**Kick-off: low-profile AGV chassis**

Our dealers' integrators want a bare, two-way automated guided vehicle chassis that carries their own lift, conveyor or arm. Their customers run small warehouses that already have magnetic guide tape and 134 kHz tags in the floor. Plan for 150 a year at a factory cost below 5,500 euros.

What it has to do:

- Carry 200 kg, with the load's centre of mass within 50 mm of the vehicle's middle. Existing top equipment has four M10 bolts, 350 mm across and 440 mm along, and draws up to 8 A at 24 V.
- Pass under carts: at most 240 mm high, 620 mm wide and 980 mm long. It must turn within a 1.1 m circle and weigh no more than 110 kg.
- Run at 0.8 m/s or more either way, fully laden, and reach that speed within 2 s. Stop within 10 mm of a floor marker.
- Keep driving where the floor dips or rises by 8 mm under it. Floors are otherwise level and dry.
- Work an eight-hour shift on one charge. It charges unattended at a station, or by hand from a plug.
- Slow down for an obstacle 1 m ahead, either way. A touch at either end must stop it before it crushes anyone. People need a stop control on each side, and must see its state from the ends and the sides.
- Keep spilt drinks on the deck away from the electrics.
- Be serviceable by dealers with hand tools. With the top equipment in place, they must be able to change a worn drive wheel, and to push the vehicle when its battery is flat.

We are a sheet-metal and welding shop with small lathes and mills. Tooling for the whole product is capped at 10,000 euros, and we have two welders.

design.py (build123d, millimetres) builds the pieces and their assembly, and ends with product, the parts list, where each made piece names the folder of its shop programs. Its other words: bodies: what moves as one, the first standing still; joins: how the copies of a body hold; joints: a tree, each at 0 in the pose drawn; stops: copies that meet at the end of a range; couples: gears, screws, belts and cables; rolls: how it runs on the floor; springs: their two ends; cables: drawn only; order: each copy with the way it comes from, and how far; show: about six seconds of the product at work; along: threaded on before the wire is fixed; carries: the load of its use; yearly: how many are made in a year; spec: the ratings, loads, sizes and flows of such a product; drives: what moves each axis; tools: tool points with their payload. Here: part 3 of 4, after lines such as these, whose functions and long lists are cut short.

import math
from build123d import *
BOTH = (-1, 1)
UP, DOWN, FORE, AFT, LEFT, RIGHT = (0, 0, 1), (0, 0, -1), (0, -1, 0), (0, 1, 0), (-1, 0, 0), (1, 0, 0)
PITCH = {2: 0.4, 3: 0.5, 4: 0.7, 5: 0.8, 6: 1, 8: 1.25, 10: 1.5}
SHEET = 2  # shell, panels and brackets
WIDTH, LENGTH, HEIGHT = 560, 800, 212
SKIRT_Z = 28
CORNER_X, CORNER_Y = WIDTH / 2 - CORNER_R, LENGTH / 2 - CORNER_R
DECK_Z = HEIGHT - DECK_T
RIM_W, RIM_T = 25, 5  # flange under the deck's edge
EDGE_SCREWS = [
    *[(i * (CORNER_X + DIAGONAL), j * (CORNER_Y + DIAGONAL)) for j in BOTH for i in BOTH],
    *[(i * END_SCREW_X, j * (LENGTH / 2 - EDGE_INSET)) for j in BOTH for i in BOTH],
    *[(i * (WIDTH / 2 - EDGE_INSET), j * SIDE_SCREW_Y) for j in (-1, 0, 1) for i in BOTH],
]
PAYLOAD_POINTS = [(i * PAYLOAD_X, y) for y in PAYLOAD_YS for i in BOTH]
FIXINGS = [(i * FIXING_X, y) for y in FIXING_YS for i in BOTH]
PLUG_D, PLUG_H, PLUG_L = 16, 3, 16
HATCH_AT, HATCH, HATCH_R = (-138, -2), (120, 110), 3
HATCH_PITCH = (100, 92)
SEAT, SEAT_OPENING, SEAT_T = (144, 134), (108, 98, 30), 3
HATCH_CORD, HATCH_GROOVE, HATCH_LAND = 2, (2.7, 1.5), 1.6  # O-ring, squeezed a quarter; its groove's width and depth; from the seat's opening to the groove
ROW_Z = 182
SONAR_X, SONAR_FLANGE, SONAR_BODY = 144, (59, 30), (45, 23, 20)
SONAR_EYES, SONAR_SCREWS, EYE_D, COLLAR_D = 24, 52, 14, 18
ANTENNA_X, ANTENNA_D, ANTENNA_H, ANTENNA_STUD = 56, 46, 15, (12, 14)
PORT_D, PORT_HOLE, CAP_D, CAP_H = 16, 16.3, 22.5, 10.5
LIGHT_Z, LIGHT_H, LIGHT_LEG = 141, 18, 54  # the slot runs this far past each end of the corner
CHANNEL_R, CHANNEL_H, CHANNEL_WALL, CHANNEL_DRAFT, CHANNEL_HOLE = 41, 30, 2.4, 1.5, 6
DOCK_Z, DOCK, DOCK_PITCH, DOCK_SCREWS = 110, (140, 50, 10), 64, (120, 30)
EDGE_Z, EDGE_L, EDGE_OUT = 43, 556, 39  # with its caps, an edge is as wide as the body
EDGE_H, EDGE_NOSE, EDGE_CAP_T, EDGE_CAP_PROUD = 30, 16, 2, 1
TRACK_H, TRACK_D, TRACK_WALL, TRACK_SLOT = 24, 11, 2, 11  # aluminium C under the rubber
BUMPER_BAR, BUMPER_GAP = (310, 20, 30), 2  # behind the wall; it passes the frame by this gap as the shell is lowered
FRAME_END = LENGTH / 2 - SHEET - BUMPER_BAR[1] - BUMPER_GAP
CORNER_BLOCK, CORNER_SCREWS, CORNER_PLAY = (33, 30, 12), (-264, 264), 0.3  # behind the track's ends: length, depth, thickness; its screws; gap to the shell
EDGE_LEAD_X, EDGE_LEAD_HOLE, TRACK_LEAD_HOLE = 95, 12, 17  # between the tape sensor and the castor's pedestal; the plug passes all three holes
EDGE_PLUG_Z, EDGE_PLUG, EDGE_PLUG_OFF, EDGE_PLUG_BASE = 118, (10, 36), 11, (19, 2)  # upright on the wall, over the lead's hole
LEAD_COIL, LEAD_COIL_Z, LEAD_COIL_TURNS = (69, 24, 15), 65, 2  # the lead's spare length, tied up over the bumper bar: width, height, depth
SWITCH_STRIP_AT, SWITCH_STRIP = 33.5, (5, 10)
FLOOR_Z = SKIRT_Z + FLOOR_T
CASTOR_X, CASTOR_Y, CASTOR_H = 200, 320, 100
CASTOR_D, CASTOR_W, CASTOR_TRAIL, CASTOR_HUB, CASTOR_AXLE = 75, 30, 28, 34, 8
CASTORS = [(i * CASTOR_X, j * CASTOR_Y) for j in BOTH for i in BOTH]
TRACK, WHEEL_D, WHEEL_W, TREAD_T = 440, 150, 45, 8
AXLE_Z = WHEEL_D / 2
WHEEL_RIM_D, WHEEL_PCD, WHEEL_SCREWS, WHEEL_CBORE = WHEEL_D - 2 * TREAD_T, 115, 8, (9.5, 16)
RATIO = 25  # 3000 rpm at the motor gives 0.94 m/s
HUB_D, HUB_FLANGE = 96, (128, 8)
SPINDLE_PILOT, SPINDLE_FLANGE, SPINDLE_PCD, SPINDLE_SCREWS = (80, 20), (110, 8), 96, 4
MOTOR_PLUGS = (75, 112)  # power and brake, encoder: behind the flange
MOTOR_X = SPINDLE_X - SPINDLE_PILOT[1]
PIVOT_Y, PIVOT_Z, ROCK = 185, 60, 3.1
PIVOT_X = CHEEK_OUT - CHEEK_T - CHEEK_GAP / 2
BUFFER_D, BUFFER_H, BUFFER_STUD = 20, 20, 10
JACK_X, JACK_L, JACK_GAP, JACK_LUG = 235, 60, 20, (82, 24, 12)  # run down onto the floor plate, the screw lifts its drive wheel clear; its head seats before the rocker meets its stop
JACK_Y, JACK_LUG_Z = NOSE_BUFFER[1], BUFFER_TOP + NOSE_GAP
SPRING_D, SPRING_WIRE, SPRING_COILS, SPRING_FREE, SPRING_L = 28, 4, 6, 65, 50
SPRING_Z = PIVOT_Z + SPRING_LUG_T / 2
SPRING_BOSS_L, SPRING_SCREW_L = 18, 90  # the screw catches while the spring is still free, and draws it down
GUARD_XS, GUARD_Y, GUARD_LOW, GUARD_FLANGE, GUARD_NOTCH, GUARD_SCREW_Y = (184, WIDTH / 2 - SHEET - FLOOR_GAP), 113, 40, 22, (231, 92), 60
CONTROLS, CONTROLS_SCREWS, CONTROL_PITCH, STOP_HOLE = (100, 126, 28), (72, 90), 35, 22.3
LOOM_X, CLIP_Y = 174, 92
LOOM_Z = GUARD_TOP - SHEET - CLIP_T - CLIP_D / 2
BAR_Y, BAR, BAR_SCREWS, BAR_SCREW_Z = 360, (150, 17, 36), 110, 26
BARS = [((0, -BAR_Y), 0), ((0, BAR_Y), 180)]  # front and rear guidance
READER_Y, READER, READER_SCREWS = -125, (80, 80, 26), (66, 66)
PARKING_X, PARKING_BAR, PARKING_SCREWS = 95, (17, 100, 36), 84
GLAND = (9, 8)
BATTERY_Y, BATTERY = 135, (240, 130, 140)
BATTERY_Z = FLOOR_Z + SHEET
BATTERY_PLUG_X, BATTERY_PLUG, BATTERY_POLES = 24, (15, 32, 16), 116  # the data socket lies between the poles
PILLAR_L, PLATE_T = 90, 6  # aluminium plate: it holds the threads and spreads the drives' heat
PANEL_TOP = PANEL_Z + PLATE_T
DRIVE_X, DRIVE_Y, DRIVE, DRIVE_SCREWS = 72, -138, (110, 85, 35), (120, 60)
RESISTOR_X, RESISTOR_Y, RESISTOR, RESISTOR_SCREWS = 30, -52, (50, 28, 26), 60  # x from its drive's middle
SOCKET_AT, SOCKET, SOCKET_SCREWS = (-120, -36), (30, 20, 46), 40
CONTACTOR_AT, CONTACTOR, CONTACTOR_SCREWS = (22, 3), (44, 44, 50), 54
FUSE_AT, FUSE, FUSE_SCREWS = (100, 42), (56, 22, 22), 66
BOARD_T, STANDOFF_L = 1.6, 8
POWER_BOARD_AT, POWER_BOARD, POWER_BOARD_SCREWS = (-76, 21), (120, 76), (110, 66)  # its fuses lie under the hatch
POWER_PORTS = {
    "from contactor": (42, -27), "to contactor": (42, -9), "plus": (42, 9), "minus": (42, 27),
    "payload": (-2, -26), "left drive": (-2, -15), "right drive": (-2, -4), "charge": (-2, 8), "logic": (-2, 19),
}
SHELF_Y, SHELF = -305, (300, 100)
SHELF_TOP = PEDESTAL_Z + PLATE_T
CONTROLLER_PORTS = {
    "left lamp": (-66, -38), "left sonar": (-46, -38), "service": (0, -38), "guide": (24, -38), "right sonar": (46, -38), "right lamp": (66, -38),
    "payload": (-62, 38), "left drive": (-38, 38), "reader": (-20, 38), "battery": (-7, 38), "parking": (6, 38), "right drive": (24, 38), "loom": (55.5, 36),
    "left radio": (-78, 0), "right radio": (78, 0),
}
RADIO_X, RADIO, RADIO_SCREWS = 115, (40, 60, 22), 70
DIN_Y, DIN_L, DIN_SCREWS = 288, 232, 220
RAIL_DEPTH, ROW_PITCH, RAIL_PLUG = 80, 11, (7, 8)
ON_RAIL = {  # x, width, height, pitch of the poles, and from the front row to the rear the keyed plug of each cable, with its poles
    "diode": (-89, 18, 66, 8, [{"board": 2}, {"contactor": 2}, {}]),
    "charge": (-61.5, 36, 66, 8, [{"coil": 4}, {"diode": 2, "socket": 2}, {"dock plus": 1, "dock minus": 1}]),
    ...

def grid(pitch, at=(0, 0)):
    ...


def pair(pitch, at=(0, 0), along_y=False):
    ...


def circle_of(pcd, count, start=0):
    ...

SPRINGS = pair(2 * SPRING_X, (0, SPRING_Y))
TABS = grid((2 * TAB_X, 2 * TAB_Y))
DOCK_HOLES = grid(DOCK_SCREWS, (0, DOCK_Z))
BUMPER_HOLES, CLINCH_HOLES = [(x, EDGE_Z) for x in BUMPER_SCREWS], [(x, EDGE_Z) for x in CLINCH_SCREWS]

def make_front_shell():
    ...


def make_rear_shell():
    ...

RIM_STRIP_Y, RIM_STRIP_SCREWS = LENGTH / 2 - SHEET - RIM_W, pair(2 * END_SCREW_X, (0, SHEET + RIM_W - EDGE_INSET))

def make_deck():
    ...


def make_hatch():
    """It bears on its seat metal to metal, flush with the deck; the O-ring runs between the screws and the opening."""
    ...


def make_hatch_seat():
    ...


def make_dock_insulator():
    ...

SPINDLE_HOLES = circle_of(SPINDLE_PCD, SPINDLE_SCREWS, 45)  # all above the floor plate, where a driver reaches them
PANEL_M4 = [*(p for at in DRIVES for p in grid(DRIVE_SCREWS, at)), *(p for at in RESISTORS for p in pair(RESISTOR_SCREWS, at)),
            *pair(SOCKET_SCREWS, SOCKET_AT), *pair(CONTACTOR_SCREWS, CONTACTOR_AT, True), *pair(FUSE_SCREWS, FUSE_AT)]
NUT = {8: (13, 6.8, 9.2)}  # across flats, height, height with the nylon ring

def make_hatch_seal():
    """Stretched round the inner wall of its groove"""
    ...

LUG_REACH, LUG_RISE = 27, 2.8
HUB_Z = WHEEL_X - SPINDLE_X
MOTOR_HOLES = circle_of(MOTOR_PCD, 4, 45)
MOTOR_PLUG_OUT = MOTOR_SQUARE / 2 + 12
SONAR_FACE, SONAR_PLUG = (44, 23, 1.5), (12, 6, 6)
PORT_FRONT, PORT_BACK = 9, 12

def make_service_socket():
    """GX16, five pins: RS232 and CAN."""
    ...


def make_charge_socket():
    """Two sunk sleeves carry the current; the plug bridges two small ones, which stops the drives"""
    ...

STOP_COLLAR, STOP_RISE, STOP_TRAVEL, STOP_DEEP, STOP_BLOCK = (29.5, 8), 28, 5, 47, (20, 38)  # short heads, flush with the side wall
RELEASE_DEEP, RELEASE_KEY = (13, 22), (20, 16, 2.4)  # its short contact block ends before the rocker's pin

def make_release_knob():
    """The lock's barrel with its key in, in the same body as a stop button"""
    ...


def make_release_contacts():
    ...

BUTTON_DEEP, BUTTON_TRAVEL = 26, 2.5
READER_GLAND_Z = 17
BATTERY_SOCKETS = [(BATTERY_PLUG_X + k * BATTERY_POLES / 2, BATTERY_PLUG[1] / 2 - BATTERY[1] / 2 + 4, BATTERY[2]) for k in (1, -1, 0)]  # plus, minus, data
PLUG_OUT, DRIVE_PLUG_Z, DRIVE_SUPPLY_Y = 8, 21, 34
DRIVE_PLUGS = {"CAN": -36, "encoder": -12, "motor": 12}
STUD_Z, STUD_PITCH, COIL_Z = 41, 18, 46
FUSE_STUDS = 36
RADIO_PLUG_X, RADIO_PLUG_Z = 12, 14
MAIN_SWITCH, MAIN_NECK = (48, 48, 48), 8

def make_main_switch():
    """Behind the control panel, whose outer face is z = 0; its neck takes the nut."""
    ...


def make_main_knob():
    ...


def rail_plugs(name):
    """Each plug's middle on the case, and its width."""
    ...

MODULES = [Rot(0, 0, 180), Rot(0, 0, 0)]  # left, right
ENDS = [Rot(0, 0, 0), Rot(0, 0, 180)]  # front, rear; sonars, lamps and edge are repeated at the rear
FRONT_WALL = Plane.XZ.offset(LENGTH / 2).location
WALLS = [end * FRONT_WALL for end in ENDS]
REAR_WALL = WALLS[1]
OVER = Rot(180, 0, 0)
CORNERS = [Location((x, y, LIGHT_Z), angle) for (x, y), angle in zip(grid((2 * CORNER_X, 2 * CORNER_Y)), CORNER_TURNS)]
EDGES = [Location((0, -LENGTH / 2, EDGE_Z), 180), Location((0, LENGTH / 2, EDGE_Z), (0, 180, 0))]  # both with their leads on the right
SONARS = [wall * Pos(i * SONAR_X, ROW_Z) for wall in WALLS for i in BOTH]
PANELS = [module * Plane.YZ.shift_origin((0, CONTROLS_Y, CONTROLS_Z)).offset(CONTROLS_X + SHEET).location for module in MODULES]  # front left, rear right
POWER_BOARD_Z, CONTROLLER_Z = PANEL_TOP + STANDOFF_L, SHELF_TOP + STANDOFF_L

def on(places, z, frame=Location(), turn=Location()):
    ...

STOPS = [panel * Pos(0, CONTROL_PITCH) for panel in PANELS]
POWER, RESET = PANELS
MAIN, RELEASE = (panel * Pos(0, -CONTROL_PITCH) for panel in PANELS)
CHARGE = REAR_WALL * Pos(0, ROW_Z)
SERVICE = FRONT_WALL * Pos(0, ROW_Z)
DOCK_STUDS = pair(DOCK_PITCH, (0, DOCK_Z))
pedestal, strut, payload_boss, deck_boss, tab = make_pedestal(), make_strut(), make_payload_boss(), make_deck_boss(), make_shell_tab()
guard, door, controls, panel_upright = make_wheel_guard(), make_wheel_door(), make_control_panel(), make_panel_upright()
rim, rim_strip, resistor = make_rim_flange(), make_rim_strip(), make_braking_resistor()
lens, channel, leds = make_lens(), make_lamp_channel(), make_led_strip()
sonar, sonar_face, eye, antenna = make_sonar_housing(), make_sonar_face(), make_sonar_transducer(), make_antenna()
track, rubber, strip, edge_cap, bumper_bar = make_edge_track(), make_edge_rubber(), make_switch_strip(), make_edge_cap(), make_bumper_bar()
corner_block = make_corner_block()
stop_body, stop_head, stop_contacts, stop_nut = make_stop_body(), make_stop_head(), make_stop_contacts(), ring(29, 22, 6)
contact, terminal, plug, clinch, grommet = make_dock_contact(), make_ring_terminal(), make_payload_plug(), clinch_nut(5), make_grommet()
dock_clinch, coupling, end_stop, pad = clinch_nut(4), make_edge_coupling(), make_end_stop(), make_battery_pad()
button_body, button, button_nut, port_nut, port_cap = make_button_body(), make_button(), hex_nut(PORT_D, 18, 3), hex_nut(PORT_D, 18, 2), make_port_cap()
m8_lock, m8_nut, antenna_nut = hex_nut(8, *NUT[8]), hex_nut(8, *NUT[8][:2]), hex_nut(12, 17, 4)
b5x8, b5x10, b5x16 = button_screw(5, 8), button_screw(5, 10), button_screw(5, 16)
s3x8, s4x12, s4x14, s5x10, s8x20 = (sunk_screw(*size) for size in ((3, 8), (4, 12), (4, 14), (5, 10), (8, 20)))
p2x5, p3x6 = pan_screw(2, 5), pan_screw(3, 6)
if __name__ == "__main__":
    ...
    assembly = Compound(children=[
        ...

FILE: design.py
        ENDS[0] * make_front_shell(),  # Front shell-1
        ENDS[1] * make_rear_shell(),  # Rear shell-1
        *[module * Pos(0, 0, DECK_Z - RIM_T) * rim for module in MODULES],  # Rim flange
        *[module * Pos(0, RIM_STRIP_Y, DECK_Z - RIM_T) * rim_strip for module in MODULES],  # Rim strip
        *[Location((x, y, FLOOR_Z), 0 if x > 0 else 180) * tab for x, y in TABS],  # Shell tab
        *[at * b5x10 for at in on(TABS, SKIRT_Z, turn=OVER)],  # Tab screw
        *[at * channel for at in CORNERS],  # Lamp channel
        *[at * leds for at in CORNERS],  # LED strip
        *[at * lens for at in CORNERS],  # Lens
        *[at * sonar for at in SONARS],  # Sonar housing
        *[at * sonar_face for at in SONARS],  # Sonar face
        *[at * eye for unit in SONARS for at in on(pair(SONAR_EYES), SHEET, unit)],  # Sonar transducer
        *[at * p2x5 for unit in SONARS for at in on(pair(SONAR_SCREWS), SHEET, unit)],  # Sonar screw
        FRONT_WALL * Pos(-ANTENNA_X, ROW_Z) * antenna,  # WiFi antenna-1
        FRONT_WALL * Pos(ANTENNA_X, ROW_Z) * antenna,  # Call antenna-1
        *[at * antenna_nut for at in on(pair(2 * ANTENNA_X, (0, ROW_Z)), -SHEET, FRONT_WALL, OVER)],  # Antenna nut
        SERVICE * make_service_socket(),  # Service socket-1
        SERVICE * port_nut,  # Service socket nut-1
        CHARGE * make_charge_socket(),  # Charge socket-1
        CHARGE * port_nut,  # Charge socket nut-1
        *[at * Rot(0, 0, -8) * port_cap for at in (SERVICE, CHARGE)],  # Port cap
        *[at * Pos(0, 0, -SHEET) * controls for at in PANELS],  # Control panel
        *[at * b5x8 for panel in PANELS for at in on(grid(CONTROLS_SCREWS), 0, panel)],  # Control panel screw
        MAIN * make_main_switch(),  # Main switch-1
        MAIN * stop_nut,  # Main switch nut-1
        MAIN * Pos(0, 0, MAIN_NECK) * make_main_knob(),  # Main switch knob-1
        RELEASE * stop_body,  # Brake release body-1
        RELEASE * make_release_knob(),  # Brake release knob-1
        RELEASE * Pos(0, 0, -SHEET) * OVER * stop_nut,  # Brake release nut-1
        RELEASE * make_release_contacts(),  # Brake release contacts-1
        *[at * stop_body for at in STOPS],  # Stop button body
        *[at * stop_head for at in STOPS],  # Stop button head
        *[at * Pos(0, 0, -SHEET) * OVER * stop_nut for at in STOPS],  # Stop button nut
        *[at * stop_contacts for at in STOPS],  # Stop button contacts
        RESET * button_body,  # Reset button body-1
        RESET * button,  # Reset button-1
        RESET * Pos(0, 0, -SHEET) * OVER * button_nut,  # Reset button nut-1
        POWER * button_body,  # Power button body-1
        POWER * button,  # Power button-1
        POWER * Pos(0, 0, -SHEET) * OVER * button_nut,  # Power button nut-1
        *[at * dock_clinch for at in on(DOCK_HOLES, -SHEET, REAR_WALL, OVER)],  # Dock clinch nut
        REAR_WALL * Pos(0, DOCK_Z) * make_dock_insulator(),  # Dock insulator-1
        *[at * s4x14 for at in on(DOCK_HOLES, DOCK[2], REAR_WALL)],  # Dock screw
        *[at * contact for at in on(DOCK_STUDS, DOCK[2], REAR_WALL)],  # Dock contact
        *[at * m8_nut for z in (0, -NUT[8][1] - 1) for at in on(DOCK_STUDS, z, REAR_WALL, OVER)],  # Dock nut
        *[at * terminal for at in on(DOCK_STUDS, -NUT[8][1], REAR_WALL, Rot(0, 0, 90) * OVER)],  # Ring terminal

        *[at * Pos(0, -SHEET - BUMPER_BAR[1] / 2) * bumper_bar for at in EDGES],  # Bumper bar
        *[Location((EDGE_LEAD_X, j * (FRAME_END + BUMPER_GAP), EDGE_Z), (j * 90, 0, 0)) * grommet for j in BOTH],  # Grommet
        *[Location((EDGE_LEAD_X, j * (LENGTH / 2 - SHEET), EDGE_PLUG_Z), (j * 90, 0, 0)) * coupling for j in BOTH],  # Edge coupling
        *[at * track for at in EDGES],  # Edge track
        *[at * turn * corner_block for at in EDGES for turn in (Location(), Rot(0, 180, 0))],  # Corner block
        *[at * clinch for wall in WALLS for at in on(CLINCH_HOLES, -SHEET, wall, OVER)],  # Clinch nut

        *[at * b5x8 for wall in WALLS for at in on(CLINCH_HOLES, TRACK_WALL, wall)],  # Track screw
        *[at * b5x8 for wall in WALLS for at in on([(x, EDGE_Z) for x in CORNER_SCREWS], TRACK_WALL, wall)],  # Corner screw
        *[at * b5x16 for wall in WALLS for at in on(BUMPER_HOLES, TRACK_WALL, wall)],  # Bumper screw
        *[at * rubber for at in EDGES],  # Edge rubber
        *[at * strip for at in EDGES],  # Edge switch strip
        *[at * Plane.YZ.offset(x).location * edge_cap for at in EDGES for x in (-EDGE_L / 2 - EDGE_CAP_T, EDGE_L / 2)],  # Edge cap

        Pos(0, 0, DECK_Z) * make_deck(),  # Deck-1
        Pos(*HATCH_AT, DECK_Z - SEAT_T) * make_hatch_seat(),  # Hatch seat-1
        Pos(*HATCH_AT, DECK_Z) * make_hatch(),  # Hatch-1
        Pos(*HATCH_AT, DECK_Z + HATCH_GROOVE[1] / 2) * make_hatch_seal(),  # Hatch seal-1
        *[at * s3x8 for at in on(grid(HATCH_PITCH, HATCH_AT), HEIGHT)],  # Hatch screw
        *[at * s5x10 for at in on(EDGE_SCREWS, HEIGHT)],  # Deck screw
        *[at * s8x20 for at in on(FIXINGS, HEIGHT)],  # Deck bolt
        *[at * plug for at in on(PAYLOAD_POINTS, HEIGHT)],  # Payload plug
    ])


# ---------------------------------------------------------------- cables

BEND = 3.6  # radius in diameters
RED_CORE, BLACK_CORE, SIGNAL, SAFETY, SERVO, FEEDBACK = "red rubber", "black rubber", "grey rubber", "yellow rubber", "orange rubber", "green rubber"
HEAVY, TWIN = 7, 6.5  # one core of 10 mm2; two cores of 2.5 mm2
SERVICE_LOOP = 52  # across the slack turn of each battery lead
LANES = {  # side, and place from the middle of its clips: outward, up
    "charge": (-1, 3.6, -1.6), "logic": (-1, -3.6, -2.8), "left stop": (-1, -3.6, 3.8), "power button": (-1, 1.8, 4.8),
    "loom": (1, 3, -1.5), "coil": (1, -3.2, 3.6), "front edge": (1, -4.6, -2.6),
}


def cable(d, finish, *corners, ends_on="frame"):
    """Straight runs from corner to corner, with a round bend at each."""
    corners = [Vector(c) for c in corners]
    ways = [(b - a).normalized() for a, b in zip(corners, corners[1:])]
    marks = [(corners[0], ways[0])]
    for corner, before, after in zip(corners[1:], ways, ways[1:]):
        turn, pivot = before.get_angle(after), Axis((0, 0, 0), before.cross(after))
        start = corner - before * BEND * d * math.tan(math.radians(turn / 2))
        spoke, steps = before.rotate(pivot, -90) * BEND * d, math.ceil(turn / 46)
        marks += [(start - spoke + spoke.rotate(pivot, turn * k / steps), before.rotate(pivot, turn * k / steps)) for k in range(steps + 1)]
    marks.append((corners[-1], ways[-1]))
    through = [["frame", [round(v, 2) for v in at], [round(v, 4) for v in way]] for at, way in marks]
    through[-1][0] = ends_on
    return {"d": d, "finish": finish, "through": through}


def moved(at, x=0, y=0, z=0):
    return at[0] + x, at[1] + y, at[2] + z


def rise(at, z):
    """Out of an upright terminal, up to a height."""
    return at, (at[0], at[1], z)


def drop(z, at):
    return rise(at, z)[::-1]


def level(z, *places):
    return [(x, y, z) for x, y in places]


def power_port(name):
    return POWER_BOARD_AT[0] + POWER_PORTS[name][0], POWER_BOARD_AT[1] + POWER_PORTS[name][1], POWER_BOARD_Z + BOARD_T


def port(name):
    return CONTROLLER_PORTS[name][0], SHELF_Y + CONTROLLER_PORTS[name][1], CONTROLLER_Z + BOARD_T


def rail_plug(device, name):
    (x, _, height, *_), (off_x, off_y, _) = ON_RAIL[device], rail_plugs(device)[name]
    return x + off_x, DIN_Y + off_y, FLOOR_Z + height + RAIL_PLUG[1]


def plug_side(device, name, i):
    return moved(rail_plug(device, name), i * (rail_plugs(device)[name][2] - 0.5) / 2, 0, -RAIL_PLUG[1] / 2)


def link(d, finish, z, start, end, *by):
    """From one upright terminal over to another."""
    return cable(d, finish, *rise(start, z), *level(z, *by), *drop(z, end))


def battery_lead(plug, z, terminal):
    """Once round at this height and down, with the slack to pull the plug and lay it clear of the battery."""
    start = moved(plug, 0, -SERVICE_LOOP / 2)
    x, y = plug[0] + SERVICE_LOOP, terminal[1] - SERVICE_LOOP
    return plug, start, *level(z, (x, start[1]), (x, y), (terminal[0], y)), *drop(z, terminal)


def drive_plug(i, name):
    return i * DRIVE_X + DRIVE_PLUGS[name], DRIVE_Y - DRIVE[1] / 2 - PLUG_OUT, PANEL_TOP + DRIVE_PLUG_Z


def lane_z(name):
    return LOOM_Z + LANES[name][2]


def lane(name, *ys):
    i, x, _ = LANES[name]
    return [(i * (LOOM_X + x), y, lane_z(name)) for y in ys]


def from_wall(x, j, depth, reach, down_to=None):
    """From the back of a device in the end wall j, inward."""
    corner = (x, j * (LENGTH / 2 - depth - reach), ROW_Z)
    return (x, j * (LENGTH / 2 - depth), ROW_Z), *(rise(corner, down_to) if down_to else [corner])


def from_panel(place, depth, reach, along=0):
    """From the back of a device in a control panel, inward."""
    return [tuple((place * Pos(along, 0, -z)).position) for z in (depth, depth + reach)]


def from_lamp(i, j):
    inset = (CHANNEL_R + CHANNEL_WALL + 0.1) * math.cos(math.radians(45))
    return (i * (CORNER_X + inset), j * (CORNER_Y + inset), LIGHT_Z), (i * CORNER_X, j * CORNER_Y, LIGHT_Z)


def edge_plug(j, end):
    return EDGE_LEAD_X, j * (LENGTH / 2 - SHEET - EDGE_PLUG_OFF), EDGE_PLUG_Z + end * EDGE_PLUG[1] / 2


def edge_lead(j):
    """In through the wall and the bumper bar, and up to the coupling. It is long enough to be threaded before the rubber covers the track's hole; what is then spare is coiled."""
    end, strip = edge_plug(j, -1), LENGTH / 2 + SWITCH_STRIP_AT - SWITCH_STRIP[0] / 2
    width, height, depth = LEAD_COIL
    turns = LEAD_COIL_TURNS * [(0, height), (-width, height), (-width, 0), (0, 0)]
    coil = [(EDGE_LEAD_X + x, end[1] - j * depth * (1 - k / (len(turns) - 1)), LEAD_COIL_Z + z) for k, (x, z) in enumerate(turns)]
    return (EDGE_LEAD_X, j * strip, EDGE_Z), (EDGE_LEAD_X, j * (FRAME_END - 18), EDGE_Z), *coil, end


def from_edge(j, z):
    return rise(edge_plug(j, 1), z)


def from_bar(at, z):
    return rise((*at, SKIRT_Z + BAR[2] + GLAND[1]), z)


STUDS_Z = PANEL_TOP + STUD_Z
SONAR_DEEP = SONAR_BODY[2] + SONAR_PLUG[2]
PLUS, MINUS, DATA = [moved(at, 0, BATTERY_Y - BATTERY_PLUG[1] / 2, BATTERY_Z + BATTERY_PLUG[2] / 2) for at in BATTERY_SOCKETS]
FUSE_IN, FUSE_OUT = [(x, y, PANEL_TOP + FUSE[2] + PLUG_OUT / 2) for x, y in pair(FUSE_STUDS, FUSE_AT)]
SWITCH_IN, SWITCH_OUT = [from_panel(MAIN, SHEET + MAIN_SWITCH[2] + PLUG_OUT, 27, along) for along, _ in pair(STUD_PITCH)]
CONTACTOR_STUDS = [(x - CONTACTOR[0] / 2 - PLUG_OUT, y, STUDS_Z) for x, y in pair(STUD_PITCH, CONTACTOR_AT, True)]
COIL = (CONTACTOR_AT[0] + CONTACTOR[0] / 2 + PLUG_OUT / 2, CONTACTOR_AT[1], PANEL_TOP + COIL_Z)
SOCKET_SUPPLY, SOCKET_SIGNALS = (SOCKET_AT[0] + SOCKET[0] / 2, SOCKET_AT[1], STUDS_Z), (SOCKET_AT[0], SOCKET_AT[1] - SOCKET[1] / 2, PANEL_TOP + 16)
READER_LEAD = (-READER[0] / 2 - GLAND[1], READER_Y, SKIRT_Z + READER_GLAND_Z)
RELEASE_LEAD = tuple((RELEASE * Pos(12, STOP_COLLAR[0] / 2, -sum(RELEASE_DEEP) / 2)).position)
GAP_Y = -234  # where leads rise between the panel and the shelf
UNDER_DECK, OVER_PANEL, UNDER_BEAMS, UNDER_LAMP = 196, 189, 170, 128

CABLES = [
    # 24 V: battery, main fuse, main switch, power board and drive contactor
    cable(HEAVY, RED_CORE, *battery_lead(PLUS, 181, FUSE_IN)),
    cable(HEAVY, RED_CORE, *rise(FUSE_OUT, OVER_PANEL), *rise((-150, -88, OVER_PANEL), 138), *drop(138, SWITCH_IN[1]), SWITCH_IN[0]),
    cable(HEAVY, RED_CORE, SWITCH_OUT[0], *rise(SWITCH_OUT[1], 158), (-160, -66, 158), (power_port("plus")[0], -66, 178), *drop(178, power_port("plus"))),
    cable(HEAVY, BLACK_CORE, *battery_lead(MINUS, 187, power_port("minus"))),
    *(cable(HEAVY, RED_CORE, *rise(power_port(name), STUDS_Z), stud) for name, stud in zip(("from contactor", "to contactor"), CONTACTOR_STUDS)),
    # its branches
    cable(5.5, BLACK_CORE, *rise(power_port("payload"), STUDS_Z), moved(SOCKET_SUPPLY, 13), SOCKET_SUPPLY),
    cable(TWIN, BLACK_CORE, *rise(power_port("charge"), lane_z("charge")), (-102, 54, lane_z("charge")), *lane("charge", 54, 277), *drop(lane_z("charge"), rail_plug("diode", "board"))),
    cable(5, BLACK_CORE, *rise(power_port("logic"), lane_z("logic")), (-94, 63, lane_z("logic")), *lane("logic", 63, 250), *drop(lane_z("logic"), rail_plug("terminals", "logic"))),
    # controller to the payload socket, the battery's BMS, the terminal rail, the service socket and the floor sensors
    cable(5, SIGNAL, *rise(port("payload"), UNDER_BEAMS), (SOCKET_AT[0], -92, UNDER_BEAMS), moved(SOCKET_SIGNALS, 0, -20), SOCKET_SIGNALS),
    cable(4, SIGNAL, DATA, moved(DATA, 0, -100), (0, -95, UNDER_BEAMS), *drop(UNDER_BEAMS, port("battery"))),
    cable(9, SIGNAL, *rise(port("loom"), lane_z("loom")), *lane("loom", port("loom")[1], GUARD_Y), (LOOM_X, 205, 150), *drop(150, rail_plug("terminals", "loom"))),
    cable(4, SIGNAL, (0, PORT_BACK - LENGTH / 2, ROW_Z), *drop(ROW_Z, port("service"))),
    cable(4, SIGNAL, *from_bar(BARS[0][0], 146), *drop(146, port("guide"))),
    cable(4, SIGNAL, *from_bar((PARKING_X, READER_Y), 100), *rise((PARKING_X, GAP_Y, 100), 158), (25, GAP_Y, 158), *drop(158, port("parking"))),
    cable(4, SIGNAL, READER_LEAD, moved(READER_LEAD, -18), moved(READER_LEAD, -18, -40), *rise((port("reader")[0], GAP_Y, 95), 150), *drop(150, port("reader"))),
    cable(4, SIGNAL, *from_bar(BARS[1][0], 102), (rail_plug("terminals", "guide")[0], 335, 102), *drop(102, rail_plug("terminals", "guide"))),
    # stop circuit
    *(cable(3, SAFETY, *edge_lead(j)) for j in BOTH),
    cable(3.5, SAFETY, *from_edge(-1, 152), *level(152, (150, -380), (170, -340), (170, -250)), *lane("front edge", -190, 255), *drop(lane_z("front edge"), rail_plug("safety", "front edge"))),
    cable(3.5, SAFETY, *from_edge(1, 160), *drop(160, rail_plug("safety", "rear edge"))),
    cable(4.5, SAFETY, COIL, *lane("coil", COIL[1], 262), *drop(lane_z("coil"), rail_plug("safety", "coil"))),
    cable(3.5, SAFETY, *from_panel(STOPS[0], STOP_DEEP, 14), *lane("left stop", -150, 250), *drop(190, rail_plug("safety", "left stop"))),
    cable(3.5, SAFETY, *from_panel(STOPS[1], STOP_DEEP, 14), (191, 296, UNDER_BEAMS), *drop(UNDER_BEAMS, rail_plug("safety", "right stop"))),
    cable(3, SAFETY, *from_panel(RESET, BUTTON_DEEP, 27), (199, 225, 145), (199, 286, 158), *drop(158, rail_plug("safety", "reset"))),
    cable(3, SAFETY, *from_wall(5, 1, PORT_BACK, 22), (30, 342, UNDER_BEAMS), *drop(UNDER_BEAMS, rail_plug("safety", "pilot"))),
    cable(3, SAFETY, *rise(RELEASE_LEAD, 102), (180, 200, 102), (160, 250, 135), (135, 278, 158), *drop(158, rail_plug("safety", "release"))),
    # the power button, in the logic branch; the socket for charging by hand
    cable(3.5, BLACK_CORE, *from_panel(POWER, BUTTON_DEEP, 28), (-197, -155, 130), *lane("power button", -125, 260), *drop(lane_z("power button"), rail_plug("terminals", "power button"))),
    cable(TWIN, BLACK_CORE, *from_wall(-2, 1, PORT_BACK, 22), (-20, 342, UNDER_BEAMS), *drop(UNDER_BEAMS, rail_plug("charge", "socket"))),
    # along the rail: a bridge from the charge contactor to the diode, and links from the terminal strip
    cable(5, BLACK_CORE, plug_side("charge", "diode", -1), plug_side("diode", "contactor", 1)),
    link(4, BLACK_CORE, 115, rail_plug("terminals", "converter"), rail_plug("converter", "strip")),
    link(4.5, SAFETY, 162, rail_plug("terminals", "safety"), rail_plug("safety", "strip")),
    link(4.5, SAFETY, 159, rail_plug("terminals", "zones"), rail_plug("safety", "zones")),
    link(3, SIGNAL, 122, rail_plug("terminals", "coil"), rail_plug("charge", "coil"), (0, 272)),
]

for i, side, core, pole in ((-1, "left", RED_CORE, "dock plus"), (1, "right", BLACK_CORE, "dock minus")):
    supply = (i * DRIVE_X, DRIVE_Y + DRIVE_SUPPLY_Y, PANEL_TOP + DRIVE[2] + PLUG_OUT)
    chopper = (i * DRIVE_X + RESISTOR_X, DRIVE_Y + DRIVE[1] / 2 + PLUG_OUT, PANEL_TOP + DRIVE_PLUG_Z)
    aerial = (i * RADIO_X + RADIO_PLUG_X, SHELF_Y - RADIO[1] / 2 - PLUG_OUT, SHELF_TOP + RADIO_PLUG_Z)
    eye = (i * DOCK_PITCH / 2, LENGTH / 2 - NUT[8][1] - LUG_RISE, DOCK_Z + LUG_REACH)
    can, rear_sonar, rear_lamp = drive_plug(i, "CAN"), rail_plug("terminals", f"{side} sonar"), rail_plug("terminals", f"{side} lamp")
    for name, d, finish, z, back in (("motor", 7, SERVO, 92, MOTOR_PLUGS[0]), ("encoder", 5, FEEDBACK, 107, MOTOR_PLUGS[1])):  # a loose loop round the panel's edge
        start, end = drive_plug(i, name), (i * (MOTOR_X - back), -MOTOR_PLUG_OUT, AXLE_Z)
        loop = [moved(start, 0, -30), (start[0], start[1] - 30, z), (start[0], start[1] + 10, z)]
        CABLES.append(cable(d, finish, start, *loop, moved(end, 0, -30), end, ends_on=f"{side} rocker"))
    CABLES += [
        link(TWIN, BLACK_CORE, UNDER_DECK, power_port(f"{side} drive"), supply),
        cable(4.5, BLACK_CORE, chopper, (chopper[0], RESISTOR_Y - RESISTOR[1] / 2 - PLUG_OUT / 2, chopper[2])),
        cable(4, SIGNAL, can, moved(can, 0, -36), *drop(can[2], port(f"{side} drive"))),
        cable(3.5, SIGNAL, *from_wall(i * SONAR_X, -1, SONAR_DEEP, 24), *drop(ROW_Z, port(f"{side} sonar"))),
        cable(3.5, SIGNAL, *from_lamp(i, -1), *drop(LIGHT_Z, port(f"{side} lamp"))),
        cable(3, BLACK_CORE, *from_wall(i * ANTENNA_X, -1, ANTENNA_STUD[1], 20, down_to=150), *drop(150, moved(aerial, 0, -23)), aerial),
        link(3.5, SIGNAL, 153, (i * RADIO_X, SHELF_Y, SHELF_TOP + RADIO[2] + PLUG_OUT / 2), port(f"{side} radio")),
        cable(3.5, SIGNAL, *from_wall(i * SONAR_X, 1, SONAR_DEEP, 20, down_to=UNDER_LAMP), (rear_sonar[0], 345, UNDER_LAMP), *drop(UNDER_LAMP, rear_sonar)),
        cable(3.5, SIGNAL, *from_lamp(i, 1), (rear_lamp[0], 336, LIGHT_Z), *drop(LIGHT_Z, rear_lamp)),
        link(4.5, core, 156, eye, rail_plug("charge", pole)),
    ]

# ---------------------------------------------------------------- product


def each(name, first, last=None):
    """Copies 1 to first, or first to last."""
    return [f"{name}-{k}" for k in (range(first, last + 1) if last else range(1, first + 1))]


def share(name, count, side):
    """The copies that belong to one of several like groups."""
    return each(name, side * count + 1, (side + 1) * count)


def made(name, material, finish, **more):
    return {name: {"folder": name.lower().replace(" ", "_"), "material": material, "finish": finish, **more}}


def unit(bought, material, finish, grams, threads=None, **more):
    return {"bought": bought, "material": material, "finish": finish, "grams": grams, **({"threads": threads} if threads else {}), **more}


def thread(male, d, start, end, pitch=None):
    return {"male": male, "d": d, "pitch": pitch or PITCH[d], "from": start, "to": end}


def tapped(d, places, start, end):
    return [thread(False, d, [x, y, start], [x, y, end]) for x, y in places]


def axial(male, d, start, end, pitch=None):
    return [thread(male, d, [0, 0, start], [0, 0, end], pitch)]


def put(copies, way=None, travel=None):
    return {"put": [copies] if isinstance(copies, str) else copies, **({"from": list(way), "travel": travel} if way else {})}


def group(name, *steps):
    return {"group": name, "steps": list(steps)}


STEEL, FRAME_PAINT, ORANGE, POLISHED, ZINC, BLACK = "mild steel S235", "dark grey paint", "#e5502a paint", "stainless steel", "zinc steel", "black plastic"
MOTOR = "brushless servo motor, 60 flange, 24 V 200 W, 0.64 N m, 3000 rpm, with 1.3 N m spring brake and 17-bit encoder"
REDUCER = "planetary hub reducer 25:1, two stages, 33 N m, turning housing on two 6812 bearings, lip seal, keyed clamp collar at the input"
WHEEL = "AGV drive wheel 150 x 45, polyurethane 93 Shore A cast on a steel centre, bore 96, eight holes on 115, 350 kg"
CASTOR = "heavy swivel castor, top plate 90 x 90, offset 28, 75 x 30 crowned polyurethane, 150 kg"
SONAR = "ultrasonic range sensor, twin transducer, 12 V 0.3 W, RS485, with a volt-free contact that is closed only while it has power and its near zone is clear"
EDGE = "safety edge switch to ISO 13856-2, EPDM profile 30 x 39 with its contact strip and 8.2 kOhm end resistor, made to 556, with a lead of 460 through the foot and an M8 plug"
STOP = "latching mushroom emergency stop switch for a 22 mm hole, two NC contact blocks, 24 V 3 A"
RELEASE_UNIT = "short-body key switch for a 22 mm hole, two positions, the key comes out only when off, one NO and one NC contact, side terminals, 24 V 1 A"
RESET_UNIT = "stainless momentary reset switch for a 16 mm hole, 24 V 2 A"
POWER_UNIT = "stainless latching on/off switch for a 16 mm hole, 24 V 5 A"
CHARGE_PORT = "rear-mounted circular charging socket M16 x 1, two touch-proof sleeves for 20 A and two pilot contacts, keyed"
ISOLATOR = "rotary battery main switch 48 V 100 A, for a 22 mm hole"
PORT = "rear-mounted circular service socket M16 x 1, five pins, 5 A"

PIECES = {
    **made("Floor plate", STEEL, FRAME_PAINT), **made("Pedestal", STEEL, FRAME_PAINT), **made("Sill", STEEL, FRAME_PAINT), **made("Pivot cheek", STEEL, FRAME_PAINT),
    **made("Upright", STEEL, FRAME_PAINT), **made("Panel upright", STEEL, FRAME_PAINT), **made("Strut", STEEL, FRAME_PAINT), **made("Rail", STEEL, FRAME_PAINT),
    **made("Payload beam", STEEL, FRAME_PAINT), **made("Deck beam", STEEL, FRAME_PAINT), **made("Payload boss", STEEL, FRAME_PAINT), **made("Deck boss", STEEL, FRAME_PAINT),
    **made("Belly plate", STEEL, FRAME_PAINT), **made("Spring boss", STEEL, FRAME_PAINT), **made("Bumper bar", "aluminium 6061-T6", "aluminium"),
    **made("Front shell", "steel DC01", ORANGE), **made("Rear shell", "steel DC01", ORANGE), **made("Wheel door", "steel DC01", ORANGE),
    **made("Rim flange", STEEL, ORANGE), **made("Rim strip", STEEL, ORANGE), **made("Shell tab", STEEL, ORANGE), **made("Control panel", "steel DC01", FRAME_PAINT),
    **made("Deck", "stainless steel 304", POLISHED), **made("Hatch", "stainless steel 304", POLISHED), **made("Hatch seat", "stainless steel 304", POLISHED),
    **made("Lens", "acrylic", "#cfcfd2 plastic"), **made("Lamp channel", "ABS", BLACK),
    **made("Dock insulator", "acetal (POM)", BLACK), **made("Dock contact", "copper", "silver"), **made("Edge track", "aluminium 6063-T6", "aluminium"), **made("Corner block", STEEL, ZINC),
    **made("Rocker arm", STEEL, FRAME_PAINT), **made("Pivot tube", STEEL, FRAME_PAINT), **made("Spring lug", STEEL, FRAME_PAINT), **made("Jack lug", STEEL, FRAME_PAINT),
    **made("Wheel spring", "spring steel", "blackened steel"), **made("Spring guide", "free-cutting steel 11SMnPb30", ZINC),
    **made("Pivot pin", "steel C45", "chrome"), **made("Pin keeper", STEEL, ZINC), **made("Wheel guard", "aluminium 5052-H32", "aluminium"),
    **made("Bar bracket", "aluminium 5052-H32", "aluminium"), **made("Sensor plate", "acetal (POM)", BLACK),
    **made("Battery tray", "galvanised steel DX51D", ZINC), **made("Battery strap", "galvanised steel DX51D", ZINC), **made("Battery pad", "foam", "black foam"),
    **made("Power panel", "aluminium 5052-H32", "aluminium"), **made("Controller shelf", "aluminium 5052-H32", "aluminium"),
    **made("Power board", "FR4", "green plastic"), **made("Controller board", "FR4", "green plastic"),

    "Motor housing": unit(MOTOR, "aluminium", "black paint", 260), "Motor stator": unit(MOTOR, "copper and laminations", "copper", 450),
    "Motor rotor": unit(MOTOR, "steel and magnets", "steel", 330), "Motor brake": unit(MOTOR, "steel", "dark grey paint", 340), "Motor encoder": unit(MOTOR, "pa6", BLACK, 70),
    "Reducer spindle": unit(REDUCER, "steel", "steel", 1500, tapped(6, SPINDLE_HOLES, 0, SPINDLE_FLANGE[1]) + tapped(5, MOTOR_HOLES, -SPINDLE_PILOT[1], 12 - SPINDLE_PILOT[1])),
    "Reducer hub": unit(REDUCER, "steel", "blackened steel", 1300, tapped(5, circle_of(WHEEL_PCD, WHEEL_SCREWS), HUB_Z, HUB_Z - HUB_FLANGE[1])),
    "Reducer sun shaft": unit(REDUCER, "steel", "steel", 130), "Hub seal": unit(REDUCER, "rubber NBR", "black rubber", 10),
    "Hub bearing inner ring": unit(REDUCER, "bearing steel", "steel", 50), "Hub bearing outer ring": unit(REDUCER, "bearing steel", "steel", 55),
    "Castor plate": unit(CASTOR, "zinc steel", ZINC, 320), "Castor fork": unit(CASTOR, "zinc steel", ZINC, 330), "Castor wheel": unit(CASTOR, "rubber", "#8c2a1c plastic", 220),
    "Wheel rim": unit(WHEEL, "steel", "dark grey steel", 2250), "Tread": unit(WHEEL, "rubber", "#8c2a1c plastic", 190),
    "Bush": unit("flanged sintered bush 18 x 24 x 22, flange 30 x 3", "sintered bronze SINT-A50, oil-soaked", "bronze", 34),
    "Pivot shim": unit("shim ring 18 x 25 x 1, steel, DIN 988", "steel", "steel", 1.9),
    "Hatch seal": unit("O-ring 115 x 2, EPDM 70 Shore A", "rubber EPDM", "black rubber", 1.4),
    "Buffer": unit("rubber buffer 20 x 20, 55 Shore A, with a bonded M6 x 10 stud", "rubber", "black rubber", 13, axial(True, 6, 0, -BUFFER_STUD)),
    "Tape sensor": unit("magnetic tape guide sensor, 14 points, 12 V 0.6 W, RS485", "aluminium", "black paint", 170, [thread(False, 4, [x, BAR[1] / 2, BAR_SCREW_Z], [x, BAR[1] / 2 - 9, BAR_SCREW_Z]) for x, _ in pair(BAR_SCREWS)]),
    "Parking sensor": unit("magnetic marker sensor, 8 points, 12 V 0.4 W, RS485", "aluminium", "black paint", 115, tapped(4, pair(PARKING_SCREWS, along_y=True), 0, 9)),
    "RFID reader": unit("RFID floor tag reader 134 kHz, 12 V 1 W, RS485, brass inserts", "ABS", "#2f5f9e plastic", 200, tapped(4, grid(READER_SCREWS), 0, 9)),
    "Battery": unit("lithium iron phosphate battery pack 24 V 30 Ah (8S, 720 Wh), 50 A, 100 A peak, with BMS protection, thermistor and charge gauge on CAN, three keyed sockets", "steel case", "#1f3f78 paint", 6800),
    "Plus plug": unit("keyed single-pole battery plug, 120 A, red", "copper in PC", "red plastic", 26), "Minus plug": unit("keyed single-pole battery plug, 120 A, black", "copper in PC", BLACK, 26),
    "Data plug": unit("keyed CAN plug for the battery's BMS, three poles", "copper in PC", "grey plastic", 12),
    "Main fuse": unit("MIDI fuse 80 A in a covered holder", "pa6", BLACK, 50),
    "Main switch": unit(ISOLATOR, "pa6", BLACK, 170, axial(True, 22, 0, MAIN_NECK, 1.5)), "Main switch knob": unit(ISOLATOR, "pa6", "red plastic", 12),
    "Main switch nut": unit(ISOLATOR, "pa6", BLACK, 4, axial(False, 22, 0, 6, 1.5)),
    "Drive contactor": unit("DC contactor 100 A, 24 V 4 W coil, with mirror contact", "pa6", "grey plastic", 220),
    "Servo drive": unit("DC servo drive 24 V, 15 A rated, 45 A peak, CANopen, brake chopper, brake output with its own release input, torque-off input, and for each sense of rotation a speed limit that holds unless its input is high", "aluminium", "dark grey paint", 390),
    "Braking resistor": unit("aluminium-housed braking resistor 2.7 Ohm 50 W, 500 W for 5 s", "aluminium", "aluminium", 70),
    "Payload socket": unit("hybrid payload socket, 12 poles: two 20 A contacts for 24 V, and ten of 3 A for 12 V, CAN, RS232, input, output and enable", "pa6", "green plastic", 35),
    "Charge diode": unit("DIN rail ideal diode module 40 V 25 A, plug-in terminals, clip foot", "PC", "dark grey plastic", 90),
    "Charge contactor": unit("DIN rail contactor, 2 poles, 40 A, 12 V 2 W coil, plug-in terminals, clip foot", "pa6", "light grey plastic", 210),
    "Converter": unit("DIN rail DC/DC converter, 24 V to 12 V 2.5 A, isolated, clip foot", "PC", "dark grey plastic", 120),
    "Terminal strip": unit("DIN rail terminal strip, 60 wide, four rows of plugs at 2.5 pitch, 6 A, clip foot", "pa6", "grey plastic", 150),
    "Safety relay": unit("DIN rail configurable safety relay, 45 wide, 24 V 3 W, 48 plug-in poles, two test pulses, two-channel, single and 8.2 kOhm edge inputs, 2 A outputs, manual reset, clip foot", "PC", "yellow plastic", 260),
    "End stop": unit("screwless DIN rail end stop, 6 wide, clip foot with steel claws", "pa6", "grey plastic", 9),
    "DIN rail": unit(f"DIN rail TS35 x 7.5, {DIN_L} long", "zinc steel", ZINC, 75),
    "WiFi radio": unit("Wi-Fi serial radio module 2.4 GHz, 12 V 1 W, RS232", "aluminium", "#2f5f9e paint", 70),
    "Call radio": unit("433 MHz radio modem, 12 V 1 W, RS232", "aluminium", "dark grey paint", 70),
    "WiFi antenna": unit("puck antenna 2.4 GHz, 46 x 15, M12 stud", "ABS", BLACK, 40, axial(True, 12, 0, -ANTENNA_STUD[1], 1)),
    "Call antenna": unit("puck antenna 433 MHz, 46 x 15, M12 stud", "ABS", BLACK, 40, axial(True, 12, 0, -ANTENNA_STUD[1], 1)),
    "Antenna nut": unit("panel nut M12 x 1", "brass", "nickel", 4, axial(False, 12, 0, 4, 1)),
    "Service socket": unit(PORT, "zinc alloy, nickel plated", "nickel", 12, axial(True, PORT_D, -SHEET, PORT_FRONT, 1)),
    "Service socket nut": unit(PORT, "brass, nickel plated", "nickel", 1.4, axial(False, PORT_D, 0, 2, 1)),
    "Charge socket": unit(CHARGE_PORT, "zinc alloy, nickel plated", "nickel", 14, axial(True, PORT_D, -SHEET, PORT_FRONT, 1)),
    "Charge socket nut": unit(CHARGE_PORT, "brass, nickel plated", "nickel", 1.4, axial(False, PORT_D, 0, 2, 1)),
    "Port cap": unit("rubber dust cap with strap for an M16 socket", "rubber", "black rubber", 3),
    "Sonar housing": unit(SONAR, "PC", "#e6cfca plastic", 26), "Sonar face": unit(SONAR, "PC", "#aaa9a6 plastic", 2), "Sonar transducer": unit(SONAR, "aluminium", "black paint", 2),
    "Stop button body": unit(STOP, "pa6", "yellow plastic", 14, axial(True, 22, -0.5, -13, 1.5)), "Stop button head": unit(STOP, "pa6", "red plastic", 9),
    "Stop button nut": unit(STOP, "pa6", "grey plastic", 4, axial(False, 22, 0, 6, 1.5)), "Stop button contacts": unit(STOP, "pa6", "grey plastic", 28),
    "Brake release body": unit(RELEASE_UNIT, "pa6", BLACK, 14, axial(True, 22, -0.5, -13, 1.5)), "Brake release knob": unit(RELEASE_UNIT, "brass, nickel plated", "nickel", 22),
    "Brake release nut": unit(RELEASE_UNIT, "pa6", "grey plastic", 4, axial(False, 22, 0, 6, 1.5)), "Brake release contacts": unit(RELEASE_UNIT, "pa6", "grey plastic", 11),
    "Reset button body": unit(RESET_UNIT, "stainless steel 304", POLISHED, 14, axial(True, PORT_D, 0, -15, 1)), "Reset button": unit(RESET_UNIT, "stainless steel 304", POLISHED, 2.3),
    "Reset button nut": unit(RESET_UNIT, "nickel brass", "nickel", 2.4, axial(False, PORT_D, 0, 3, 1)),
    "Power button body": unit(POWER_UNIT, "stainless steel 304", POLISHED, 14, axial(True, PORT_D, 0, -15, 1)), "Power button": unit(POWER_UNIT, "stainless steel 304", POLISHED, 2.3),
    "Power button nut": unit(POWER_UNIT, "nickel brass", "nickel", 2.4, axial(False, PORT_D, 0, 3, 1)),
    "LED strip": unit("self-adhesive RGB LED strip 12 V 1.2 W, 160 long", "flexible board", "white plastic", 5),
    "Edge rubber": unit(EDGE, "rubber EPDM", "black rubber", 341), "Edge switch strip": unit(EDGE, "TPE", "yellow plastic", 35),
    "Edge cap": unit("EPDM end cap for a safety edge profile 30 x 39", "rubber EPDM", "black rubber", 2.5),
    "Dock nut": unit("brass terminal nut M8, 13 across flats", "brass", "brass", 5.5, axial(False, 8, 0, NUT[8][1])),
    "Ring terminal": unit("bare tubular cable lug, 4 mm2, M8 eye", "copper, tinned", "tin", 2.4),
    "Grommet": unit("slit push-in EPDM sleeve grommet, bore 3.2, 24 long, for a 12 hole", "rubber", "black rubber", 3),
    "Edge coupling": unit("M8 in-line plug and socket, two poles, in a self-adhesive holder", "pa6", BLACK, 9),
    "Loom clip": unit("nylon P-clip 16 mm, 12 wide, M5, black", "pa6", BLACK, 1.3, flexible=True),
    "Pillar": unit(f"male-female hexagon standoff M5 x {PILLAR_L} + 6, 8 across flats, steel", "zinc steel", ZINC, 38, axial(True, 5, 0, -6) + axial(False, 5, PILLAR_L, PILLAR_L - 10)),
    "Standoff": unit("brass board pillar, 8 high, M3 stud and socket", "brass", "brass", 1.7, axial(True, 3, 0, -6) + axial(False, 3, STANDOFF_L, STANDOFF_L - 6)),
    "Payload plug": unit("extra low head socket screw M10 x 16, black", "steel", "black paint", 13, axial(True, 10, 0, -PLUG_L)),
    **{name: {"bought": size} for name, size in {
        "Castor bolt": "ISO4762 M8x20", "Castor nut": "ISO7040 M8", "Spring screw": f"ISO4762 M8x{SPRING_SCREW_L}", "Jack screw": f"ISO4017 M10x{JACK_L}", "Keeper screw": "ISO4762 M5x10",
        "Spindle screw": "ISO4762 M6x20", "Motor screw": "ISO4762 M5x16", "Wheel screw": "ISO4762 M5x35", "Guard screw": "ISO4762 M5x8", "Clip screw": "ISO7380 M5x8",
        "Sensor screw": "ISO4762 M4x8", "Floor screw": "ISO4762 M5x8", "Panel screw": "ISO4762 M4x10", "Pillar screw": "ISO4762 M5x12", "Board screw": "ISO7045 M3x6",
        "Radio screw": "ISO4762 M4x10", "Shelf screw": "ISO4762 M4x12", "Strap screw": "ISO4762 M5x10", "Tab screw": "ISO7380 M5x10",
        "Clinch nut": "CLINCH M5", "Guard nut": "CLINCH M5", "Dock clinch nut": "CLINCH M4", "Track screw": "ISO7380 M5x8", "Corner screw": "ISO7380 M5x8", "Bumper screw": "ISO7380 M5x16"}.items()},
    **{name: {"bought": size, "finish": "stainless steel"} for name, size in {
        "Sonar screw": "ISO7045 M2x5", "Dock screw": "ISO10642 M4x14", "Hatch screw": "ISO10642 M3x8", "Deck screw": "ISO10642 M5x10", "Deck bolt": "ISO10642 M8x20",
        "Reader screw": "ISO10642 M4x12", "Sensor plate screw": "ISO10642 M5x10", "Door screw": "ISO7380 M5x8", "Control panel screw": "ISO7380 M5x8"}.items()},
}

SIDES = [(0, "left", -1), (1, "right", 1)]
CASTOR_NAMES = ["front left", "front right", "rear left", "rear right"]
JACK_TURNS = 22  # the first thirteen take up the gap under the screw; the rest lift the wheel against its spring
bodies, joints, joins, welds, stops, springs, couples, drives = {"frame": ["Floor plate-1"]}, [], [], [], [], [], [], []
rocker_steps, drive_steps, guard_steps, side_steps = [], [], [], []

for k, side, i in SIDES:
    n, outward, inward = k + 1, (i, 0, 0), (-i, 0, 0)
    rocker, wheel_body, rotor_body = f"{side} rocker", f"{side} wheel", f"{side} rotor"
    arm_copy, on_arm, bushes = f"Rocker arm-{n}", [f"Pivot tube-{n}", f"Spring lug-{n}", f"Jack lug-{n}"], share("Bush", 2, k)
    motor_fixed = [f"Motor {part}-{n}" for part in ("housing", "stator", "brake", "encoder")]
    reducer_fixed = [f"Reducer spindle-{n}", *share("Hub bearing inner ring", 2, k)]
    reducer_turning = [f"Reducer hub-{n}", f"Hub seal-{n}", *share("Hub bearing outer ring", 2, k)]
    guard_nuts = share("Guard nut", 6, k)
    bodies[rocker] = [arm_copy, *on_arm, *bushes, *reducer_fixed, *motor_fixed, *share("Spindle screw", SPINDLE_SCREWS, k), *share("Motor screw", 4, k)]
    bodies[wheel_body] = [*reducer_turning, f"Wheel rim-{n}", f"Tread-{n}", *share("Wheel screw", 8, k)]
    bodies[rotor_body] = [f"Motor rotor-{n}", f"Reducer sun shaft-{n}"]
    bodies[f"{side} jack"] = [f"Jack screw-{n}"]
    joints += [  # above 0 the drive wheel follows a dip in the floor
        {"name": rocker, "type": "hinge", "on": "frame", "moves": rocker, "at": [i * PIVOT_X, PIVOT_Y, PIVOT_Z], "axis": RIGHT, "range": [-ROCK, ROCK]},
        {"name": f"{side} wheel", "type": "hinge", "on": rocker, "moves": wheel_body, "at": [i * TRACK / 2, 0, AXLE_Z], "axis": RIGHT},
        {"name": f"{side} motor", "type": "hinge", "on": rocker, "moves": rotor_body, "at": [i * MOTOR_X, 0, AXLE_Z], "axis": RIGHT},
        {"name": f"{side} jack", "type": "screw", "on": rocker, "moves": f"{side} jack", "at": [i * JACK_X, JACK_Y, JACK_LUG_Z], "axis": DOWN, "pitch": PITCH[10],
         "range": [0, 360 * JACK_TURNS], "after": {rocker: -ROCK}},
    ]
    couples.append({"follows": f"{side} motor", "drive": f"{side} wheel", "ratio": -RATIO, "between": [f"Reducer sun shaft-{n}", f"Reducer hub-{n}"], "unit": True})
    drives.append({"joint": f"{side} wheel", "by": [f"Motor stator-{n}", f"Motor rotor-{n}"], "rated": 14.7, "peak": 44, "speed": 720, "brake": True})
    stops += [{"joint": rocker, "at": ROCK, "between": [f"Jack lug-{n}", f"Buffer-{n}"]}, {"joint": rocker, "at": -ROCK, "between": [f"Spring lug-{n}", f"Spring guide-{n}"]}]
    springs.append({"copy": f"Wheel spring-{n}", "from": [rocker, [*SPRINGS[k], SPRING_Z]], "to": ["frame", [*SPRINGS[k], SPRING_Z + SPRING_L]]})
    welds += [(copy, arm_copy) for copy in on_arm]
    joins += [[copy, f"Pivot tube-{n}", "press"] for copy in bushes]  # ISO 2795 bushes, r7 in H7, drawn at their nominal size
    joins += [[copy, f"Wheel guard-{n}", "press"] for copy in guard_nuts]
    joins.append([f"Reducer sun shaft-{n}", f"Motor rotor-{n}", "clamp"])  # a key carries the torque; the collar's slit and screw are left out
    rocker_steps += [
        group(rocker,
              put(arm_copy), put(f"Pivot tube-{n}", outward, 30), put(f"Spring lug-{n}", outward, 20), put(f"Jack lug-{n}", DOWN, 20),
              put(bushes[0], inward, 25), put(bushes[1], outward, 25), put(f"Jack screw-{n}", UP, 35)),
        {"put": [f"@{rocker}"], "path": [[0, 0, 48], [-i * 70, 0, 0], [0, -7, 0], [0, 0, 150]]}, put(share("Pivot shim", 2, k), UP, 40),
        put(f"Pivot pin-{n}", outward, 80), put(f"Pin keeper-{n}", UP, 45), put(share("Keeper screw", 2, k), outward, 15),
        put(f"Wheel spring-{n}", UP, 150), put(f"Spring guide-{n}", UP, 170), put(f"Spring screw-{n}", UP, 180),
    ]
    drive_steps += [
        put([*reducer_fixed, *reducer_turning, f"Reducer sun shaft-{n}"], outward, 130), {"put": share("Spindle screw", SPINDLE_SCREWS, k), "path": [[-i * 40, 0, 0], [0, 0, 190]]},
        {"put": [*motor_fixed, f"Motor rotor-{n}"], "path": [[-i * 34, 0, 0], [0, 0, 170]]}, {"put": share("Motor screw", 4, k), "path": [[-i * 140, 0, 0], [0, 0, 190]]},
    ]
    guard_steps += [
        group(f"{side} guard",
              put(f"Wheel guard-{n}"), put(guard_nuts[:2], UP, 10), put(guard_nuts[2:], inward, 10), put(share("Loom clip", 2, k), DOWN, 25), put(share("Clip screw", 2, k), DOWN, 15)),
        {"put": [f"@{side} guard"], "path": [[0, 0, -5], [i * 120, 0, 0]]}, put(share("Guard screw", 2, k), DOWN, 12),
    ]
    button_name = ("Power", "Reset")[k]
    lowest = ([put(["Main switch-1", "Main switch knob-1"], inward, 35), put("Main switch nut-1", outward, 35)],
              [put(["Brake release body-1", "Brake release knob-1"], outward, 20), put("Brake release nut-1", inward, 20), put("Brake release contacts-1", inward, 20)])[k]
    side_steps += [
        group(f"{side} controls",
              put(f"Control panel-{n}"), *lowest, put([f"{button_name} button body-1", f"{button_name} button-1"], outward, 35), put(f"{button_name} button nut-1", inward, 30),
              put([f"Stop button body-{n}", f"Stop button head-{n}"], outward, 20), put(f"Stop button nut-{n}", inward, 20), put(f"Stop button contacts-{n}", inward, 20)),
        put(f"@{side} controls", outward, 100), put(share("Control panel screw", 4, k), outward, 40),
        put([f"Wheel rim-{n}", f"Tread-{n}"], outward, 100), put(share("Wheel screw", 8, k), outward, 90),
        put(f"Wheel door-{n}", outward, 15), put(share("Door screw", 4, k), outward, 15),
    ]

for m, (name, (x, y)) in enumerate(zip(CASTOR_NAMES, CASTORS), 1):
    bodies[f"{name} fork"], bodies[f"{name} castor wheel"] = [f"Castor fork-{m}"], [f"Castor wheel-{m}"]
    joints += [
        {"name": f"{name} swivel", "type": "hinge", "on": "frame", "moves": f"{name} fork", "at": [x, y, CASTOR_H], "axis": UP},
        {"name": f"{name} castor", "type": "hinge", "on": f"{name} fork", "moves": f"{name} castor wheel", "at": [x, y + CASTOR_TRAIL, CASTOR_D / 2], "axis": RIGHT},
    ]

for name, kind, place, copy, travel, latched_by in (
        ("left stop", "slide", STOPS[0], "Stop button head-1", STOP_TRAVEL, None), ("right stop", "slide", STOPS[1], "Stop button head-2", STOP_TRAVEL, None),
        ("reset button", "slide", RESET, "Reset button-1", BUTTON_TRAVEL, None), ("power button", "slide", POWER, "Power button-1", BUTTON_TRAVEL, "Power button body-1"),
        ("main switch", "hinge", MAIN, "Main switch knob-1", 90, "Main switch-1"), ("brake release", "hinge", RELEASE, "Brake release knob-1", 90, "Brake release body-1")):
    bodies[name] = [copy]
    joints.append({"name": name, "type": kind, "on": "frame", "moves": name, "at": list(place.position), "axis": LEFT if place.position.X > 0 else RIGHT, "range": [0, travel],
                   **({"holds_by": [latched_by, copy]} if latched_by else {})})

# Wheel, spindle, motor, keeper, spring and floor screws and the dock nuts go in with thread locker. The jack screws have a nylon patch,
# and the hatch screws one all round, which seals their threads; they count as plain threads
# Elastic sealant closes the gap round the deck, and lies under the heads of its screws, bolts and plugs
# Frame and rockers are MIG welded; shell seams, rim and tabs are TIG stitched; the hatch seat is TIG welded watertight, all round its outer edge.
HALVES = ["Front shell-1", "Rear shell-1"]
UPRIGHTS = [share("Upright", 2, k) + share("Panel upright", 2, k) for k in (0, 1)]
welds += [
    *[(copy, "Floor plate-1") for copy in ["Belly plate-1", *each("Spring boss", 2), *each("Pedestal", 4), *each("Sill", 2), *each("Pivot cheek", 4), *UPRIGHTS[0], *UPRIGHTS[1]]],
    *[(copy, "Sill-1") for copy in ("Pedestal-1", "Pedestal-2", "Panel upright-2", "Upright-3")],
    *[(copy, "Sill-2") for copy in ("Pedestal-3", "Pedestal-4", "Upright-1", "Panel upright-4")],
    ("Pivot cheek-3", "Upright-2"), ("Pivot cheek-4", "Panel upright-3"),
    *[(copy, f"Rail-{k + 1}") for k in (0, 1) for copy in UPRIGHTS[k]],
    *[(f"Strut-{m}", other) for m in range(1, 5) for other in (f"Pedestal-{m}", f"Rail-{2 - m % 2}")],
    *[(beam, rail_copy) for beam in each("Payload beam", 2) + each("Deck beam", 2) for rail_copy in each("Rail", 2)],
    *[(f"{kind} boss-{m + 1}", f"{kind} beam-{m // 2 + 1}") for kind in ("Payload", "Deck") for m in range(4)],
    *[(copy, half) for k, half in enumerate(HALVES) for copy in (*each("Rim flange", 2), f"Rim strip-{k + 1}", *share("Shell tab", 2, k))],
    tuple(HALVES), ("Hatch seat-1", "Deck-1"),
]
RAIL_DEVICES = ["End stop-1", "Charge diode-1", "Charge contactor-1", "Converter-1", "Terminal strip-1", "Safety relay-1", "End stop-2"]
BATTERY_PLUGS = ["Plus plug-1", "Minus plug-1", "Data plug-1"]
for m in range(1, 5):
    joins += [[f"Lamp channel-{m}", HALVES[(m - 1) // 2], "glue"], [f"Lens-{m}", f"Lamp channel-{m}", "glue"], [f"LED strip-{m}", f"Lamp channel-{m}", "glue"],
              [f"Edge cap-{m}", f"Edge rubber-{(m + 1) // 2}", "glue"]]
joins += [[a, b, "weld"] for a, b in welds]
joins += [[f"Clinch nut-{m + 1}", HALVES[m // 2], "press"] for m in range(4)] + [[copy, "Rear shell-1", "press"] for copy in each("Dock clinch nut", 4)]
joins += [[device, "DIN rail-1", "clamp"] for device in RAIL_DEVICES]  # their feet also snap on and off from above
joins += [[f"Battery pad-{k + 1}", "Battery-1", "glue"] for k in (0, 1)] + [[f"Edge coupling-{k + 1}", HALVES[k], "glue"] for k in (0, 1)]
joins += [["Port cap-1", "Service socket-1", "press"], ["Port cap-2", "Charge socket-1", "press"]] + [[f"Grommet-{n}", f"Bumper bar-{n}", "press"] for n in (1, 2)]
joins += [[copy, "Battery-1", "press"] for copy in BATTERY_PLUGS]  # they push on and latch, and come off by hand

OUT = [FORE, AFT]
ORDER = [
    put("Floor plate-1"), put(["Belly plate-1", *each("Spring boss", 2)], DOWN, 25),
    put(each("Pedestal", 4), UP, 80), put(each("Sill", 2), UP, 80), put(UPRIGHTS[0] + UPRIGHTS[1] + each("Strut", 4), UP, 80), put(each("Pivot cheek", 4), UP, 80),
    put(each("Rail", 2), UP, 40), put(each("Payload beam", 2) + each("Deck beam", 2), UP, 40), put(each("Payload boss", 4) + each("Deck boss", 4), DOWN, 36),

    put(each("Buffer", 2), UP, 15), *rocker_steps,
    *(put([f"Castor {part}-{m}" for part in ("plate", "fork", "wheel")], DOWN, 110) for m in range(1, 5)),
    put(each("Castor bolt", 16), DOWN, 30), put(each("Castor nut", 16), UP, 15),
    *drive_steps, *guard_steps,

    put("Battery tray-1", UP, 180), put(each("Floor screw", 5, 8), UP, 190),
    group("terminal rail", put("DIN rail-1"), *(put(device, RIGHT, DIN_L) for device in RAIL_DEVICES)),
    put("@terminal rail", AFT, 160), put(each("Floor screw", 9, 10), UP, 190),
    *(step for k in (0, 1) for step in (
        group(f"bar {k + 1}", put(f"Tape sensor-{k + 1}"), put(f"Bar bracket-{k + 1}", OUT[1 - k], 30), put(share("Sensor screw", 2, k), OUT[1 - k], 15)),
        put(f"@bar {k + 1}", OUT[k], 80))),
    put(each("Floor screw", 4), UP, 190),
    group("floor readers", put("Sensor plate-1"), put(["RFID reader-1", "Parking sensor-1"], UP, 20), put(each("Reader screw", 6), DOWN, 15)),
    put("@floor readers", DOWN, 60), put(each("Sensor plate screw", 4), DOWN, 15),

    put(each("Pillar", 4), UP, 15),
    group("power panel",
          put("Power panel-1"), put([*each("Servo drive", 2), *each("Braking resistor", 2), "Drive contactor-1", "Main fuse-1", "Payload socket-1"], UP, 80),
          put(each("Panel screw", len(PANEL_M4)), UP, 15), put(each("Standoff", 4), UP, 15), put("Power board-1", UP, 70), put(each("Board screw", 4), UP, 10)),
    {"put": ["@power panel"], "path": [[0, 0, 8], [0, 100, 0], [0, 0, 100]]}, put(each("Pillar screw", 4), UP, 15),
